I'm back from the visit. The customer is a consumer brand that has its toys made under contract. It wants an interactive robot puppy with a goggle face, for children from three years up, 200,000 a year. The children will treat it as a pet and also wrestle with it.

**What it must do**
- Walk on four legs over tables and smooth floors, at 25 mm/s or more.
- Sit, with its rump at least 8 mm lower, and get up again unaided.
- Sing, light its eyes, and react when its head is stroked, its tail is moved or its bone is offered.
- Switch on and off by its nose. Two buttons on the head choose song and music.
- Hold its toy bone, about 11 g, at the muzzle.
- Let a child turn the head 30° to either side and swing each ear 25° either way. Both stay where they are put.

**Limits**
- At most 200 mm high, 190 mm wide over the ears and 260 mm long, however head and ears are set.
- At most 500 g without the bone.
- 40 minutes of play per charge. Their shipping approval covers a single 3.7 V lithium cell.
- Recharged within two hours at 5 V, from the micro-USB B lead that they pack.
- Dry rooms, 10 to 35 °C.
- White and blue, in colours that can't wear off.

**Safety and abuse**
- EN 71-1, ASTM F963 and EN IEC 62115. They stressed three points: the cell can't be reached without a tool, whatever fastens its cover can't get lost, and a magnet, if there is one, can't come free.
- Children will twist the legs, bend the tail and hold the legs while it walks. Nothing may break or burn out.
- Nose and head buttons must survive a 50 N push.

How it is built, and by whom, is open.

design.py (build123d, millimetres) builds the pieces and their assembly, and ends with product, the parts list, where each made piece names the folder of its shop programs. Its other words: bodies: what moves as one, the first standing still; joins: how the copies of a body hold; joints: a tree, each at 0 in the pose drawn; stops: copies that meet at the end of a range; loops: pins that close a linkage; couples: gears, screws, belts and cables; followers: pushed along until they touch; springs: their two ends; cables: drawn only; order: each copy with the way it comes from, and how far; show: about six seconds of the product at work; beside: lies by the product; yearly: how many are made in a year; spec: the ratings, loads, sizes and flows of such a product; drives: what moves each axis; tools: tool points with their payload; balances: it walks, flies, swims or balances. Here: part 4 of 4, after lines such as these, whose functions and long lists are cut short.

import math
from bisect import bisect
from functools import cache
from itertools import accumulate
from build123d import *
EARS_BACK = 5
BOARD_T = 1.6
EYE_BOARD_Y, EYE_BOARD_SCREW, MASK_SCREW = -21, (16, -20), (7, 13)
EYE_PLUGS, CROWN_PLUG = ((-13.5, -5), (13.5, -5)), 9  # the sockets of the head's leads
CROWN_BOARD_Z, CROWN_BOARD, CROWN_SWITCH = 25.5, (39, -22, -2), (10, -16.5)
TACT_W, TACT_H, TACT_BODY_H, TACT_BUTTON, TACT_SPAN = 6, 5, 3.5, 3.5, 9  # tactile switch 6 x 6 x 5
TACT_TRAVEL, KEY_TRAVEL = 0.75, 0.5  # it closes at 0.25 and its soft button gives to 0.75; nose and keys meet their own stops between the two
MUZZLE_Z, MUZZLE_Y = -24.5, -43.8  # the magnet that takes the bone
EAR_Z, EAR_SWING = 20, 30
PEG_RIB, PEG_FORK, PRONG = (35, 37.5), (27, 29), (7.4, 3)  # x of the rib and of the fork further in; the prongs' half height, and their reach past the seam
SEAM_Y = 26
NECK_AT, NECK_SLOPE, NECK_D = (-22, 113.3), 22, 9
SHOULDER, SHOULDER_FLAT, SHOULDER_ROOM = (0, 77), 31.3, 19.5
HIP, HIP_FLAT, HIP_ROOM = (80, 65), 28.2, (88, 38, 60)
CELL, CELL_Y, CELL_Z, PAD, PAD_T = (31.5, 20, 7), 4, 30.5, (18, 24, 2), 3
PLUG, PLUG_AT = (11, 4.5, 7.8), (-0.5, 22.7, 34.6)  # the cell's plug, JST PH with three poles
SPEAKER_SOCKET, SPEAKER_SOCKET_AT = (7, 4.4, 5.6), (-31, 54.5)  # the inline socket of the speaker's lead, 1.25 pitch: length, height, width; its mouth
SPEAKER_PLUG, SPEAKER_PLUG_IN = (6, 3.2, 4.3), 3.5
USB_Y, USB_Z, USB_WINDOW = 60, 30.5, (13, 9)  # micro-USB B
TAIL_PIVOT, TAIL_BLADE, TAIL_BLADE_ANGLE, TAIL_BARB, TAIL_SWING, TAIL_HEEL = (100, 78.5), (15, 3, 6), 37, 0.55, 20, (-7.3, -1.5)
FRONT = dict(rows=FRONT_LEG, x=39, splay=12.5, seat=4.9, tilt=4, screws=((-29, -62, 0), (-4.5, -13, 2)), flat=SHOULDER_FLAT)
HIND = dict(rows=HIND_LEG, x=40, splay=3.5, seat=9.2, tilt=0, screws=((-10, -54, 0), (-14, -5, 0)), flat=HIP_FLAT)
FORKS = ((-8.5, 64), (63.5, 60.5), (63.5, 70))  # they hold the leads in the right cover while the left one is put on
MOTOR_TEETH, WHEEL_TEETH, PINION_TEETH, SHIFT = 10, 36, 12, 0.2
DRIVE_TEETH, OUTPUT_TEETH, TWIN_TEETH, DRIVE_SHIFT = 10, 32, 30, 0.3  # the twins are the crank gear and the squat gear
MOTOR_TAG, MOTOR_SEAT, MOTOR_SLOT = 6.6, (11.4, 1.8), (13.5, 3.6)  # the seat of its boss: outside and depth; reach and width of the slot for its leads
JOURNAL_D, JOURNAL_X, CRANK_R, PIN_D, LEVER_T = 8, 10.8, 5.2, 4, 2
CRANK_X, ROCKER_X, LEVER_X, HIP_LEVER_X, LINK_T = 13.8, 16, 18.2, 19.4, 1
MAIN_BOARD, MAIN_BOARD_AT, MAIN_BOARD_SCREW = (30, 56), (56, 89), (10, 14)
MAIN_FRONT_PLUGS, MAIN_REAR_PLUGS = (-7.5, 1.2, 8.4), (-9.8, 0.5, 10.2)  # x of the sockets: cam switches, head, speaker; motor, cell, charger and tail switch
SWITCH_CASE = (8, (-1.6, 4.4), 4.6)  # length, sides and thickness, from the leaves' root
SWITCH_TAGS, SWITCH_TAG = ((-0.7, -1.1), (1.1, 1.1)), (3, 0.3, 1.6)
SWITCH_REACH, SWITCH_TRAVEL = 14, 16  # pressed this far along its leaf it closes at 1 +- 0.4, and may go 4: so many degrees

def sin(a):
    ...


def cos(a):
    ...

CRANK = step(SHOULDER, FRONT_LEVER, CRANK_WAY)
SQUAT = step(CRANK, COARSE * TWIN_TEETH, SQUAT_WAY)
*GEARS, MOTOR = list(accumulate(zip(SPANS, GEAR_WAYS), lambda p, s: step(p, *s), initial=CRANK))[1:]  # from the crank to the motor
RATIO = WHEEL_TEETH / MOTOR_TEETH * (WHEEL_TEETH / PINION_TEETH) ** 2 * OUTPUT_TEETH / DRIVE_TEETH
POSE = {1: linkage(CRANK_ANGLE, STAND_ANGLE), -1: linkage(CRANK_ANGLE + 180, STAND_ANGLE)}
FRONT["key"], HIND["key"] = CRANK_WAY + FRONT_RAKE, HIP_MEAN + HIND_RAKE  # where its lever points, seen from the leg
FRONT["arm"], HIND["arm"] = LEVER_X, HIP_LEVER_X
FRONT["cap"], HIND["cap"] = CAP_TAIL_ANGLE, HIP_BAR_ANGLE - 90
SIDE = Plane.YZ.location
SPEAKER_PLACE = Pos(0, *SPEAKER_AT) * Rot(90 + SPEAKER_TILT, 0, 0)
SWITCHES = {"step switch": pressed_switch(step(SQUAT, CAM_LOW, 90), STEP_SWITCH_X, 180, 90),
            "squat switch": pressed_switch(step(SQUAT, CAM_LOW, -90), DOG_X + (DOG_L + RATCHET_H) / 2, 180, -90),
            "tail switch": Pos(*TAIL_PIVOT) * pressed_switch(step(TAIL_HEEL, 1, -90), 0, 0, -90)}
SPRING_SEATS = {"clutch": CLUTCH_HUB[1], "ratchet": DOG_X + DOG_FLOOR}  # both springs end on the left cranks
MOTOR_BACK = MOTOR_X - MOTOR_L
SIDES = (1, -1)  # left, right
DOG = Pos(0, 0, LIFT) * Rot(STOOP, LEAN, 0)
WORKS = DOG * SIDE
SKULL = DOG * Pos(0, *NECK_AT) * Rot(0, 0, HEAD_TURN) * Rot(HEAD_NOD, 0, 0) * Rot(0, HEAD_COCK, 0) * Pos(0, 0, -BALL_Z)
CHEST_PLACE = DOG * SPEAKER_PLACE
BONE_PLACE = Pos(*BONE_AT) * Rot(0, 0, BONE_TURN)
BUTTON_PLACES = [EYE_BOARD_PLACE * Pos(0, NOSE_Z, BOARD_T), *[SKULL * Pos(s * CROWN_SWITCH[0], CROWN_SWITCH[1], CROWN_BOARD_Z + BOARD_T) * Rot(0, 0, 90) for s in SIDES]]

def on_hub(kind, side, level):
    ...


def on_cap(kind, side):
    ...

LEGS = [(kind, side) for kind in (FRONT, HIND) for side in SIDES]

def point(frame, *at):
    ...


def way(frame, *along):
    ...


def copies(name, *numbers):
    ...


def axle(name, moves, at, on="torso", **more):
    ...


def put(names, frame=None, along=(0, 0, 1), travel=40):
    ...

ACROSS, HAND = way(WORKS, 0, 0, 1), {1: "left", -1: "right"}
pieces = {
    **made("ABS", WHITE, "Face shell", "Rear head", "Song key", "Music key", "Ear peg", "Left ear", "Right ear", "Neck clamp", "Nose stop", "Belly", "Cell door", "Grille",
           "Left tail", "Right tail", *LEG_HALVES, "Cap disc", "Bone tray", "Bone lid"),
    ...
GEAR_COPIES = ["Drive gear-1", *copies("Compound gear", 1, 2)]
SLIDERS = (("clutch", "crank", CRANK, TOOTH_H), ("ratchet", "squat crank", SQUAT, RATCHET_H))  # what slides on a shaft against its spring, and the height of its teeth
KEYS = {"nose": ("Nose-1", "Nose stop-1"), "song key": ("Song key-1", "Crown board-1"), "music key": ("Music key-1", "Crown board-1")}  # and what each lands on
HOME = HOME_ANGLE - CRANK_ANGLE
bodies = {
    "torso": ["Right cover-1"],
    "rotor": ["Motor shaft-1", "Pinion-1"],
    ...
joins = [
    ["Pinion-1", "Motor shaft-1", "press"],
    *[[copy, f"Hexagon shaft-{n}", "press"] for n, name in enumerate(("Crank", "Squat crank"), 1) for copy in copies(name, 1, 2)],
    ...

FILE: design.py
joints = [
    # The cranks turn all round. Their linkage swings the shoulders 11.5 and the hips 12.5 degrees each way. The controller walks only while the squat switch says that the dog stands,
    # and stops on the step switch, where all four feet are down. From there half a turn backward takes the hips 44 forward, 48 with their play, and sinks them from 66 to 55 over the floor
    axle("walk", "crank", CRANK, after={"squat": 0}),
    axle("squat", "squat crank", SQUAT, after={"walk": HOME}, holds_by=["Drag ring-1", "Left cover-1"]),
    axle("squat gear", "squat gear", SQUAT),
    *[axle(f"gear {n}", f"gear {n}", at) for n, at in enumerate(GEARS, 1)],
    axle("rotor", "rotor", MOTOR),
    *[{"name": name, "type": "slide", "on": shaft, "moves": name, "at": point(WORKS, *at, SPRING_SEATS[name]), "axis": ACROSS, "range": [0, high + 0.1]} for name, shaft, at, high in SLIDERS],
    *[{"name": name, "type": "hinge", "on": "torso", "moves": name, "at": point(WORKS * place, 0, 0, 0), "axis": way(WORKS * place, 0, 0, 1), "range": [0, SWITCH_TRAVEL]} for name, place in SWITCHES.items()],
    axle("tail", "tail", TAIL_PIVOT, range=[0, TAIL_SWING], holds_by="hand"),  # counted from the stop on which it rests
    {"name": "neck", "type": "ball", "on": "torso", "moves": "head", "at": point(DOG, 0, *NECK_AT), "axis": way(DOG, 0, -sin(NECK_SLOPE), cos(NECK_SLOPE)),
     "range": {"tilt": [-22, 5], "lean": [-6, 10], "turn": [-30, 45]}, "holds_by": ["Neck ring-1", "Neck-1"]},
    *[{"name": name, "type": "slide", "on": "head", "moves": name, "at": point(place, 0, 0, TACT_H), "axis": way(place, 0, 0, -1), "range": [0, KEY_TRAVEL]}
      for name, place in zip(KEYS, BUTTON_PLACES)],
]
stops = [{"joint": "tail", "at": at, "between": ["Tail rocker-1", "Right cover-1"]} for at in (0, TAIL_SWING)]
stops += [{"joint": name, "at": KEY_TRAVEL, "between": list(pair)} for name, pair in KEYS.items()]
loops, leg_followers, leg_springs, EAR_RANGE = [], [], [], [-EAR_SWING - EARS_BACK, EAR_SWING - EARS_BACK]
for n, s in enumerate(SIDES, 1):
    side, pose = HAND[s], POSE[s]
    Side = side.capitalize()
    for k, kind, end, pivot, at in ((n, FRONT, "front", "Shoulder", SHOULDER), (n + 2, HIND, "hind", "Hip", HIP)):
        axis, leg_body, lever = f"{side} {pivot.lower()}", f"{side} {end} leg", f"{side} {pivot.lower()} lever"
        bodies[lever] = [f"{pivot} lever-{n}", f"Hub screw-{k}", f"Leg spring-{k}"]
        bodies[leg_body] = [f"{Side} {end} inner-1", f"{Side} {end} outer-1", f"{pivot} cap-{n}", f"Cap disc-{k}", *copies("Leg screw", 2 * k - 1, 2 * k)]
        joins += [[f"{pivot} cap-{n}", f"{Side} {end} outer-1", "snap"], [f"Cap disc-{k}", f"{pivot} cap-{n}", "glue"]]
        joints += [axle(axis, lever, at), {"name": f"{axis} clutch", "type": "slide", "on": lever, "moves": leg_body, "at": point(on_hub(kind, s, 0), 0, 0, 0), "axis": way(WORKS, 0, 0, s), "range": [0, 1]}]
        leg_followers.append({"joint": f"{axis} clutch", "between": [f"{Side} {end} inner-1", f"{pivot} lever-{n}"], "toward": -1})
        leg_springs.append({"copy": f"Leg spring-{k}", "from": [lever, point(on_hub(kind, s, 2), 0, 0, 0)], "to": [leg_body, point(on_hub(kind, s, 1), 0, 0, 0)]})
    bodies |= {f"{side} rocker": [f"{Side} rocker-1", f"Pin screw-{n + 4}"], f"{side} link": [f"Link-{n}"], f"{side} ear": [f"Ear peg-{n}", f"Ear ring-{n}", f"{Side} liner-1", f"{Side} ear-1"]}
    joins += [[f"{Side} liner-1", f"Ear peg-{n}", "glue"], [f"{Side} ear-1", f"{Side} liner-1", "glue"]]
    joints += [axle(f"{side} rocker", f"{side} rocker", pose["pivot"], on="squat crank"), axle(f"{side} link", f"{side} link", pose["eye"], on=f"{side} rocker"),
               {"name": f"{side} ear", "type": "hinge", "on": "head", "moves": f"{side} ear", "at": point(SKULL, s * PEG_RIB[0], 0, EAR_Z), "axis": way(SKULL, 1, 0, 0),
                "range": EAR_RANGE, "holds_by": [f"Ear ring-{n}", "Rear head-1"]}]
    stops += [{"joint": f"{side} ear", "at": at, "between": [f"Ear peg-{n}", shell]} for at, shell in zip(EAR_RANGE, ("Face shell-1", "Rear head-1"))]
    loops += [{"between": [body, "crank"], "type": "slot", "at": point(WORKS, *pose["pin"], s * LEVER_X), "axis": ACROSS, "along": way(WORKS, cos(angle), sin(angle), 0)}
              for body, angle in ((f"{side} shoulder lever", pose["shoulder"]), (f"{side} rocker", pose["rocker"]))]
    loops.append({"between": [f"{side} link", f"{side} hip lever"], "at": point(WORKS, *pose["hip_pin"], s * LEVER_X), "axis": ACROSS})

couples = [
    {"follows": "squat gear", "drive": "walk", "ratio": -1, "between": ["Squat gear-1", "Crank gear-1"]},
    {"follows": "gear 1", "drive": "walk", "ratio": -OUTPUT_TEETH / DRIVE_TEETH, "between": [GEAR_COPIES[0], "Output gear-1"]},
    *[{"follows": f"gear {n + 1}", "drive": f"gear {n}", "ratio": -WHEEL_TEETH / PINION_TEETH, "between": [GEAR_COPIES[n], GEAR_COPIES[n - 1]]} for n in (1, 2)],
    {"follows": "rotor", "drive": "gear 3", "ratio": -WHEEL_TEETH / MOTOR_TEETH, "between": ["Pinion-1", GEAR_COPIES[-1]]},
]
followers = [
    {"joint": "clutch", "between": ["Output gear-1", "Crank gear-1"], "toward": -1},
    {"joint": "ratchet", "between": ["Ratchet dog-1", "Squat gear-1"], "toward": -1},
    *[{"joint": name, "between": [f"Switch leaves-{n}", cam], "toward": -1} for n, (name, cam) in enumerate(zip(SWITCHES, ("Squat gear-1", "Ratchet dog-1", "Tail rocker-1")), 1)],
    *leg_followers,
]

LEFT, UP, DOWN, FORE, AFT = (1, 0, 0), (0, 0, 1), (0, 0, -1), (0, -1, 0), (0, 1, 0)
from_left = lambda names, travel=40: put(names, DOG, LEFT, travel)
from_side = lambda names, s, travel=30: put(names, DOG, (s, 0, 0), travel)
leaf_switch = lambda n: [f"Leaf switch-{n}", f"Switch leaves-{n}"]

order = [
    put("Right cover-1"),
    {"group": "motor", "steps": [put(["Motor-1", "Motor shaft-1"]), from_left("Pinion-1", 10)]},
    from_left("@motor", 45),
    from_left(["Drive pin-1", *copies("Pivot pin", 1, 2, 3)]),
    from_side("Drag ring-2", -1, 10),
    from_side(["Crank-2", "Squat crank-2"], -1, 15),
    from_left(copies("Hexagon shaft", 1, 2)),
    from_left(leaf_switch(1)),

    *[from_left(name) for name in ("Crank gear-1", "Squat gear-1", "Ratchet dog-1", "Output gear-1", ["Clutch spring-1", "Ratchet spring-1"], leaf_switch(2), leaf_switch(3))],
    *[from_left(name) for name in (*GEAR_COPIES, "Tail rocker-1", "Charging socket-1", "Speaker socket-1", "Neck-1", "Door nut-1", "Left cover-1")],
    from_left(copies("Gearbox screw", 1, 2, 3, 4)),
    from_left(copies("Cross shaft", 1, 2)),
    from_left("Drag ring-1", 10),
    from_left(["Crank-1", "Squat crank-1"], 15),
    *[from_side(names, s) for n, s in enumerate(SIDES, 1) for names in (
        f"{HAND[s].capitalize()} rocker-1", f"Link-{n}", f"Shoulder lever-{n}", f"Hip lever-{n}", copies("Pin screw", n, n + 2, n + 4))],
    put("Main board-1", DOG, UP, 20),
    put(copies("Main board screw", 1, 2), DOG, UP, 20),
    put("Belly-1", DOG, FORE, 90),
    put("Back-1", DOG, AFT, 110),
    *[from_side(copies("Shell screw", *range(n, 9, 2)), s, 20) for n, s in enumerate(SIDES, 1)],
    put("Chest panel-1", DOG, FORE, 30),
    {"put": ["Collar-1"], "path": [[3.5 * v for v in way(DOG, *FORE)], [60 * v for v in way(DOG, *UP)]]},
    from_side("Collar screw-1", -1, 20),
    {"group": "speaker", "steps": [put("Speaker ring-1"), put([f"Speaker {part}-1" for part in ("basket", "cone", "gasket", "terminals")], CHEST_PLACE, DOWN, 10), put("Grille-1", CHEST_PLACE, UP, 10)]},
    put("Speaker plug-1", DOG, FORE, 25),  # through the belly's hole, while the speaker hangs beside it on its loop of lead
    put("@speaker", CHEST_PLACE, UP, 20),
    {"group": "tail", "steps": [put("Left tail-1"), from_side("Right tail-1", -1, 15)]},
    put("@tail", WORKS, (cos(TAIL_BLADE_ANGLE), sin(TAIL_BLADE_ANGLE), 0), 25),
    put("Rear head-1", SKULL, (0, cos(40), sin(40)), 60),
    {"group": "clamp", "steps": [put("Neck clamp-1"), put("Neck ring-1", SKULL, AFT, 15)]},
    put("@clamp", SKULL, FORE, 30),
    put(copies("Clamp screw", 1, 2), SKULL, FORE, 20),
    *[entry for n, s in enumerate(SIDES, 1) for entry in (
        {"group": f"{HAND[s]} ear", "steps": [put(f"{HAND[s].capitalize()} liner-1"), put(f"{HAND[s].capitalize()} ear-1", SKULL, (s, 0, 0), 25), put(f"Ear peg-{n}", SKULL, (-s, 0, 0), 20),
                                              put(f"Ear ring-{n}", SKULL, (-s, 0, 0), 10)]},
        put(f"@{HAND[s]} ear", SKULL, FORE, 40))],
    {"group": "eyes", "steps": [put("Eye mask-1"), put(["Left eye-1", "Right eye-1"], SKULL, AFT, 25)]},
    {"group": "eye board", "steps": [put("Eye board-1"), put(["Tactile switch-1", "Tactile button-1"], SKULL, FORE, 10)]},
    {"group": "crown board", "steps": [put("Crown board-1"), *[put([f"Tactile switch-{n}", f"Tactile button-{n}"], SKULL, UP, 10) for n in (2, 3)], put("Touch spring-1", SKULL, UP, 10)]},
    {"group": "face", "steps": [
        put("Face shell-1"), put(["Nose-1", "Muzzle magnet-1"], SKULL, AFT, 60), put("Nose stop-1", SKULL, AFT, 50), put(copies("Nose stop screw", 1, 2), SKULL, AFT, 50),
        put("@eye board", SKULL, AFT, 40), put(copies("Eye board screw", 1, 2), SKULL, AFT, 35),
        put("@eyes", SKULL, FORE, 40), put(copies("Eye board screw", 3, 4), SKULL, AFT, 35), put("Visor-1", SKULL, FORE, 30), put("Goggle frame-1", SKULL, FORE, 40),
        {"put": ["Song key-1", "Music key-1"], "path": [[5 * v for v in way(SKULL, *DOWN)], [35 * v for v in way(SKULL, *AFT)]]},
        put("@crown board", SKULL, AFT, 35), put(["Left accent-1", "Right accent-1"], SKULL, UP, 15)]},
    put("@face", SKULL, FORE, 60),
    put(copies("Head screw", 1, 2, 3, 4), SKULL, AFT, 45),
]
for k, (kind, s) in enumerate(LEGS, 1):
    name, cap = f"{HAND[s].capitalize()} {'front' if kind is FRONT else 'hind'}", f"{'Shoulder' if kind is FRONT else 'Hip'} cap-{2 - k % 2}"
    order += [{"group": name, "steps": [put(f"{name} outer-1"), from_side(f"{name} inner-1", -s), from_side(copies("Leg screw", 2 * k - 1, 2 * k), -s)]},
              from_side(f"@{name}", s), from_side(f"Leg spring-{k}", s), from_side(f"Hub screw-{k}", s),
              put(cap, on_cap(kind, s), UP, 10), put(f"Cap disc-{k}", on_cap(kind, s), UP, 10)]
order += [
    {"group": "cell", "steps": [put("Cell-1"), put("Cell pad-1", DOG, UP, 10)]},
    put("@cell", DOG, DOWN, 25),
    put("Cell plug-1", DOG, DOWN, 25),
    {"put": ["Cell door-1"], "turn": {"at": point(DOG, 0, SEAM_Y, 24), "axis": ACROSS, "angle": 15}, "path": [[8 * v for v in way(DOG, 0, -1, -0.3)], [25 * v for v in way(DOG, *DOWN)]]},
    put("Door screw-1", DOG, DOWN, 20),
    {"group": "bone", "steps": [put("Bone tray-1"), *[put(name, BONE_PLACE, UP, 15) for name in ("Bone magnet-1", "Bone band-1", "Bone lid-1")]]},
    put("@bone", BONE_PLACE, UP, 20),
]


def lead(d, colour, *corners, frame=DOG, body="torso"):
    """A wire along straight runs, with its corners rounded. A corner may name its own body and frame."""
    spots = [(c[0], Vector(point(c[1], *c[2:]))) if isinstance(c[0], str) else (body, Vector(point(frame, *c))) for c in corners]
    runs = [b[1] - a[1] for a, b in zip(spots, spots[1:])]
    ways = [run.normalized() for run in runs]
    through = [(*spots[0], ways[0])]
    for (on, at), a, b in zip(spots[1:], ways, ways[1:]):
        back = max(3.3 * d * math.tan(math.radians(a.get_angle(b) / 2)), 0.8)
        through += [(on, at - a * back, a), (on, at + b * back, b)]
    return {"d": d, "finish": f"{colour} plastic", "through": [[on, [round(v, 2) for v in at], [round(v, 3) for v in along]] for on, at, along in (*through, (*spots[-1], ways[-1]))]}


def switch_tags(name):
    """The two tags of a leaf switch in the dog's frame, from right to left."""
    return sorted(point(SIDE * SWITCHES[name], -SWITCH_CASE[0] - 0.6 * SWITCH_TAG[0], *tag) for tag in SWITCH_TAGS)


# Where the leads run: outside the gears' wall, in the right cover, side by side in its forks
FRONT_EDGE, REAR_EDGE = (MAIN_BOARD_AT[0] + k * (MAIN_BOARD[1] / 2 - 0.5) for k in (-1, 1))
SIGNAL_Z, POWER_Z, ROOF_Z, SHELF_Z = MAIN_BOARD_AT[1] + BOARD_T + 1.6, MAIN_BOARD_AT[1] + BOARD_T + 2.4, 85, 83.6
(CAMS_PLUG, HEAD_PLUG, SOUND_PLUG), (MOTOR_PLUG, CELL_PLUG, REAR_PLUG) = MAIN_FRONT_PLUGS, MAIN_REAR_PLUGS
(FRONT_FORK, _), (REAR_FORK, _), _ = FORKS
PAIR, TRIO, (PLUG_X, PLUG_Y, PLUG_Z) = ((-1, "red"), (1, "black")), ((-1, "red"), (0, "white"), (1, "black")), PLUG_AT
SLOT_Y, TAG_X, (MOUTH_Y, MOUTH_Z) = MOTOR[0] + MOTOR_SLOT[0] - 1.3, MOTOR_BACK - 2.4, SPEAKER_SOCKET_AT
ribbon = lambda cores: [(0.8 * (n - (cores - 1) / 2), colour) for n, colour in enumerate(("red", "black", "yellow", "white", "green")[:cores])]
down_front = lambda x, lane: ((x, FRONT_EDGE, SIGNAL_Z), (x, 20, SIGNAL_Z), (x, 14, 86.2), (lane, 0, 86.2), (lane, FRONT_FORK, 78))
from_rear = lambda x, z, lane, y: ((x, REAR_EDGE, z), (0.9 * x, 91, z), (0.9 * x, 91, SHELF_Z), (0.9 * x, 86, SHELF_Z), (lane, 74, SHELF_Z), (lane, y, SHELF_Z))
behind_speaker = lambda x, y, depth=10.6: point(SPEAKER_PLACE, x, y, -depth)

# Rails: cell 3.7 V, 1.7 A peak, through a 1.1 A resettable fuse to the motor's bridge (DRV8837, 1.8 A), the amplifier (PAM8302), the main controller's 3.3 V regulator
# and a step-up converter (TPS613222); its 5 V, 200 mA, to the head's controller, 24 lamps of 6 mA, held to half that on average, and sensors;
# 5 V, 280 mA from the micro-USB socket to the charger (MCP73833), which the cell's thermistor stops under 3 and over 44 C.
# The bridge shuts off when shorted or hot; the controller stops it after half a second over 0.7 A on the shunt, or a second without a step of the step switch.
# Motor: main board J2. Cell and thermistor: by the plug in its bay to J1. Charging socket and tail switch: J3. Head (5 V, ground, serial pair): J4.
# Speaker: by the socket in the gearbox's nose to J5. Step switch and squat switch: J6, whose plug has five ways, the first empty, so that it won't go into J4.
# Nose switch, Hall sensor and lamps are on the eye board; the crown's keys and touch sensor reach its J2. The nose puts both controllers to sleep and stops the motor.
cables = [
    *[lead(0.7, colour, *down_front(HEAD_PLUG + k, k - 4.6), (k - 4.6, FRONT_FORK, 58.5), (k, NECK_AT[0], 58.5), (k, NECK_AT[0], NECK_AT[1] + 14),
           *[("head", SKULL, x + k, y, z) for x, y, z in ((0, 6, 12), (EYE_PLUGS[0][0], 8, 12), (EYE_PLUGS[0][0], 0, EYE_PLUGS[0][1]), (EYE_PLUGS[0][0], EYE_BOARD_Y + 5, EYE_PLUGS[0][1]))])
      for k, colour in ribbon(4)],
    *[lead(0.7, colour, (CROWN_PLUG + k, CROWN_BOARD[2] - 0.5, 28.7), (CROWN_PLUG + k, 6, 28.7), (EYE_PLUGS[1][0] + k, 6, EYE_PLUGS[1][1]), (EYE_PLUGS[1][0] + k, EYE_BOARD_Y + 5, EYE_PLUGS[1][1]), frame=SKULL, body="head")
      for k, colour in ribbon(5)],
    *[lead(0.8, colour, *down_front(SOUND_PLUG + k / 2, k / 2 - 1.5), (k / 2 - 1.5, FRONT_FORK, MOUTH_Z), (k / 2, -19, MOUTH_Z), (k / 2, MOUTH_Y + SPEAKER_SOCKET[0], MOUTH_Z)) for k, colour in PAIR],
    *[lead(0.8, colour, (k / 2, MOUTH_Y + SPEAKER_PLUG_IN - SPEAKER_PLUG[0], MOUTH_Z), (k / 2, MOUTH_Y - 5.6, MOUTH_Z), behind_speaker(k / 2, 7 - k / 2), behind_speaker(11 - k / 2, 7 - k / 2),
           behind_speaker(11 - k / 2, k / 2 - 8.9), behind_speaker(1.35 * k, -8.9), behind_speaker(1.35 * k, -8.9, 6.7)) for k, colour in PAIR],
    *[lead(0.8, colour, (CAMS_PLUG + n - 1, FRONT_EDGE, SIGNAL_Z), (CAMS_PLUG + n - 1, 19, SIGNAL_Z), (CAMS_PLUG + n - 1, 19, ROOF_Z), (n - 6.2, 36, ROOF_Z), (n - 6.2, 47, ROOF_Z), (*tag[:2], ROOF_Z), tag)
      for n, (tag, colour) in enumerate(zip(switch_tags("step switch") + switch_tags("squat switch"), ("yellow", "black", "white", "black")))],
    *[lead(1, colour, *from_rear(MOTOR_PLUG + k, POWER_Z, 0.6 * k - 9, REAR_FORK), (0.6 * k - 9, REAR_FORK, 54), (-8.4, SLOT_Y, MOTOR[1] - 0.6 * k), (TAG_X + 0.6 * (k - 1), SLOT_Y, MOTOR[1] - 0.6 * k),
           *[(TAG_X - 1.2, MOTOR[0], MOTOR[1] + 0.6)] * (k < 0), (TAG_X, MOTOR[0] + k * MOTOR_TAG + 0.2, MOTOR[1] - 0.6 * k)) for k, colour in PAIR],
    *[lead(1, colour, *from_rear(CELL_PLUG + 2 * k, POWER_Z, 1.1 * k - 5.6, REAR_FORK), *[(1.1 * k - 5.6, y, z) for y, z in ((REAR_FORK, 54), (54, 47), (54, 35.2), (46, 35.2))],
           (-9.7, 31, PLUG_Z + 1.6 * k), (-9.7, PLUG_Y, PLUG_Z + 1.6 * k), (PLUG_X - PLUG[0] / 2, PLUG_Y, PLUG_Z + 2 * k)) for k, colour in TRIO],
    *[lead(0.8, colour, (PLUG_X + PLUG[0] / 2, PLUG_Y, PLUG_Z + 2 * k), (8.3, PLUG_Y, PLUG_Z + 1.6 * k), (8.3, CELL_Y + CELL[0] / 2, PLUG_Z + 1.2 * k - 0.5)) for k, colour in TRIO],
    *[lead(0.8, colour, *from_rear(REAR_PLUG - 1 + k / 2, SIGNAL_Z, k / 2 - 2.8, REAR_FORK), (k - 2.4, REAR_FORK, 42), (k - 2.4, USB_Y - 0.65, 42)) for k, colour in PAIR],
    *[lead(0.8, colour, *from_rear(REAR_PLUG + 1 + k / 2, SIGNAL_Z, *tag[:2]), tag) for (k, colour), tag in zip(PAIR, switch_tags("tail switch"))],
]

product = {
    "name": "Robot puppy",
    "yearly": 200000,
    "pieces": pieces, "bodies": bodies, "joins": joins, "joints": joints, "stops": stops, "loops": loops, "couples": couples, "followers": followers,
    "springs": [{"copy": f"{name.capitalize()} spring-1", "from": [shaft, point(WORKS, *at, JOURNAL_X)], "to": [name, point(WORKS, *at, SPRING_SEATS[name])]} for name, shaft, at, _ in SLIDERS] + leg_springs,
    "cables": cables,
    "order": order,
    # One motor: forward it walks; backward the ratchet takes the squat crank along. 0.7 mN m at its best efficiency, pulsed down to 8800 rpm, 103.7 : 1, 65 %.
    "drives": [{"joint": "walk", "by": ["Motor-1", "Motor shaft-1"], "rated": round(0.0007 * RATIO * 0.65, 3), "peak": 0.13, "speed": round(8800 * 6 / RATIO)}],
    "tools": [{"on": "Muzzle magnet-1", "at": point(SKULL, 0, MUZZLE_Y - 4, MUZZLE_Z), "payload_kg": 0.011}],  # the muzzle carries the bone
    "balances": True,
    "beside": ["Bone tray-1", "Bone magnet-1", "Bone band-1", "Bone lid-1"],
    "show": [
        {"move": {"nose": KEY_TRAVEL}, "seconds": 0.2},
        {"move": {"nose": 0}, "light": True, "seconds": 0.2},
        {"move": {"walk": HOME + 720, "squat": 0}, "seconds": 2, "steady": True},
        {"move": {"walk": HOME + 540, "squat": 180}, "seconds": 1, "steady": True},
        {"move": {"neck.turn": 40, "left ear": -EAR_SWING, "right ear": -EAR_SWING, "tail": TAIL_SWING}, "seconds": 0.9},
        {"move": {"neck.turn": 0, "neck.tilt": -20, "left ear": 0, "right ear": 0, "tail": 0}, "seconds": 0.9},
        {"move": {"walk": HOME + 360, "squat": 360, "neck.tilt": 0}, "seconds": 1, "steady": True},
    ],
    "spec": {"grams": 400, "volts": 3.7, "run_hours": 0.67},
}
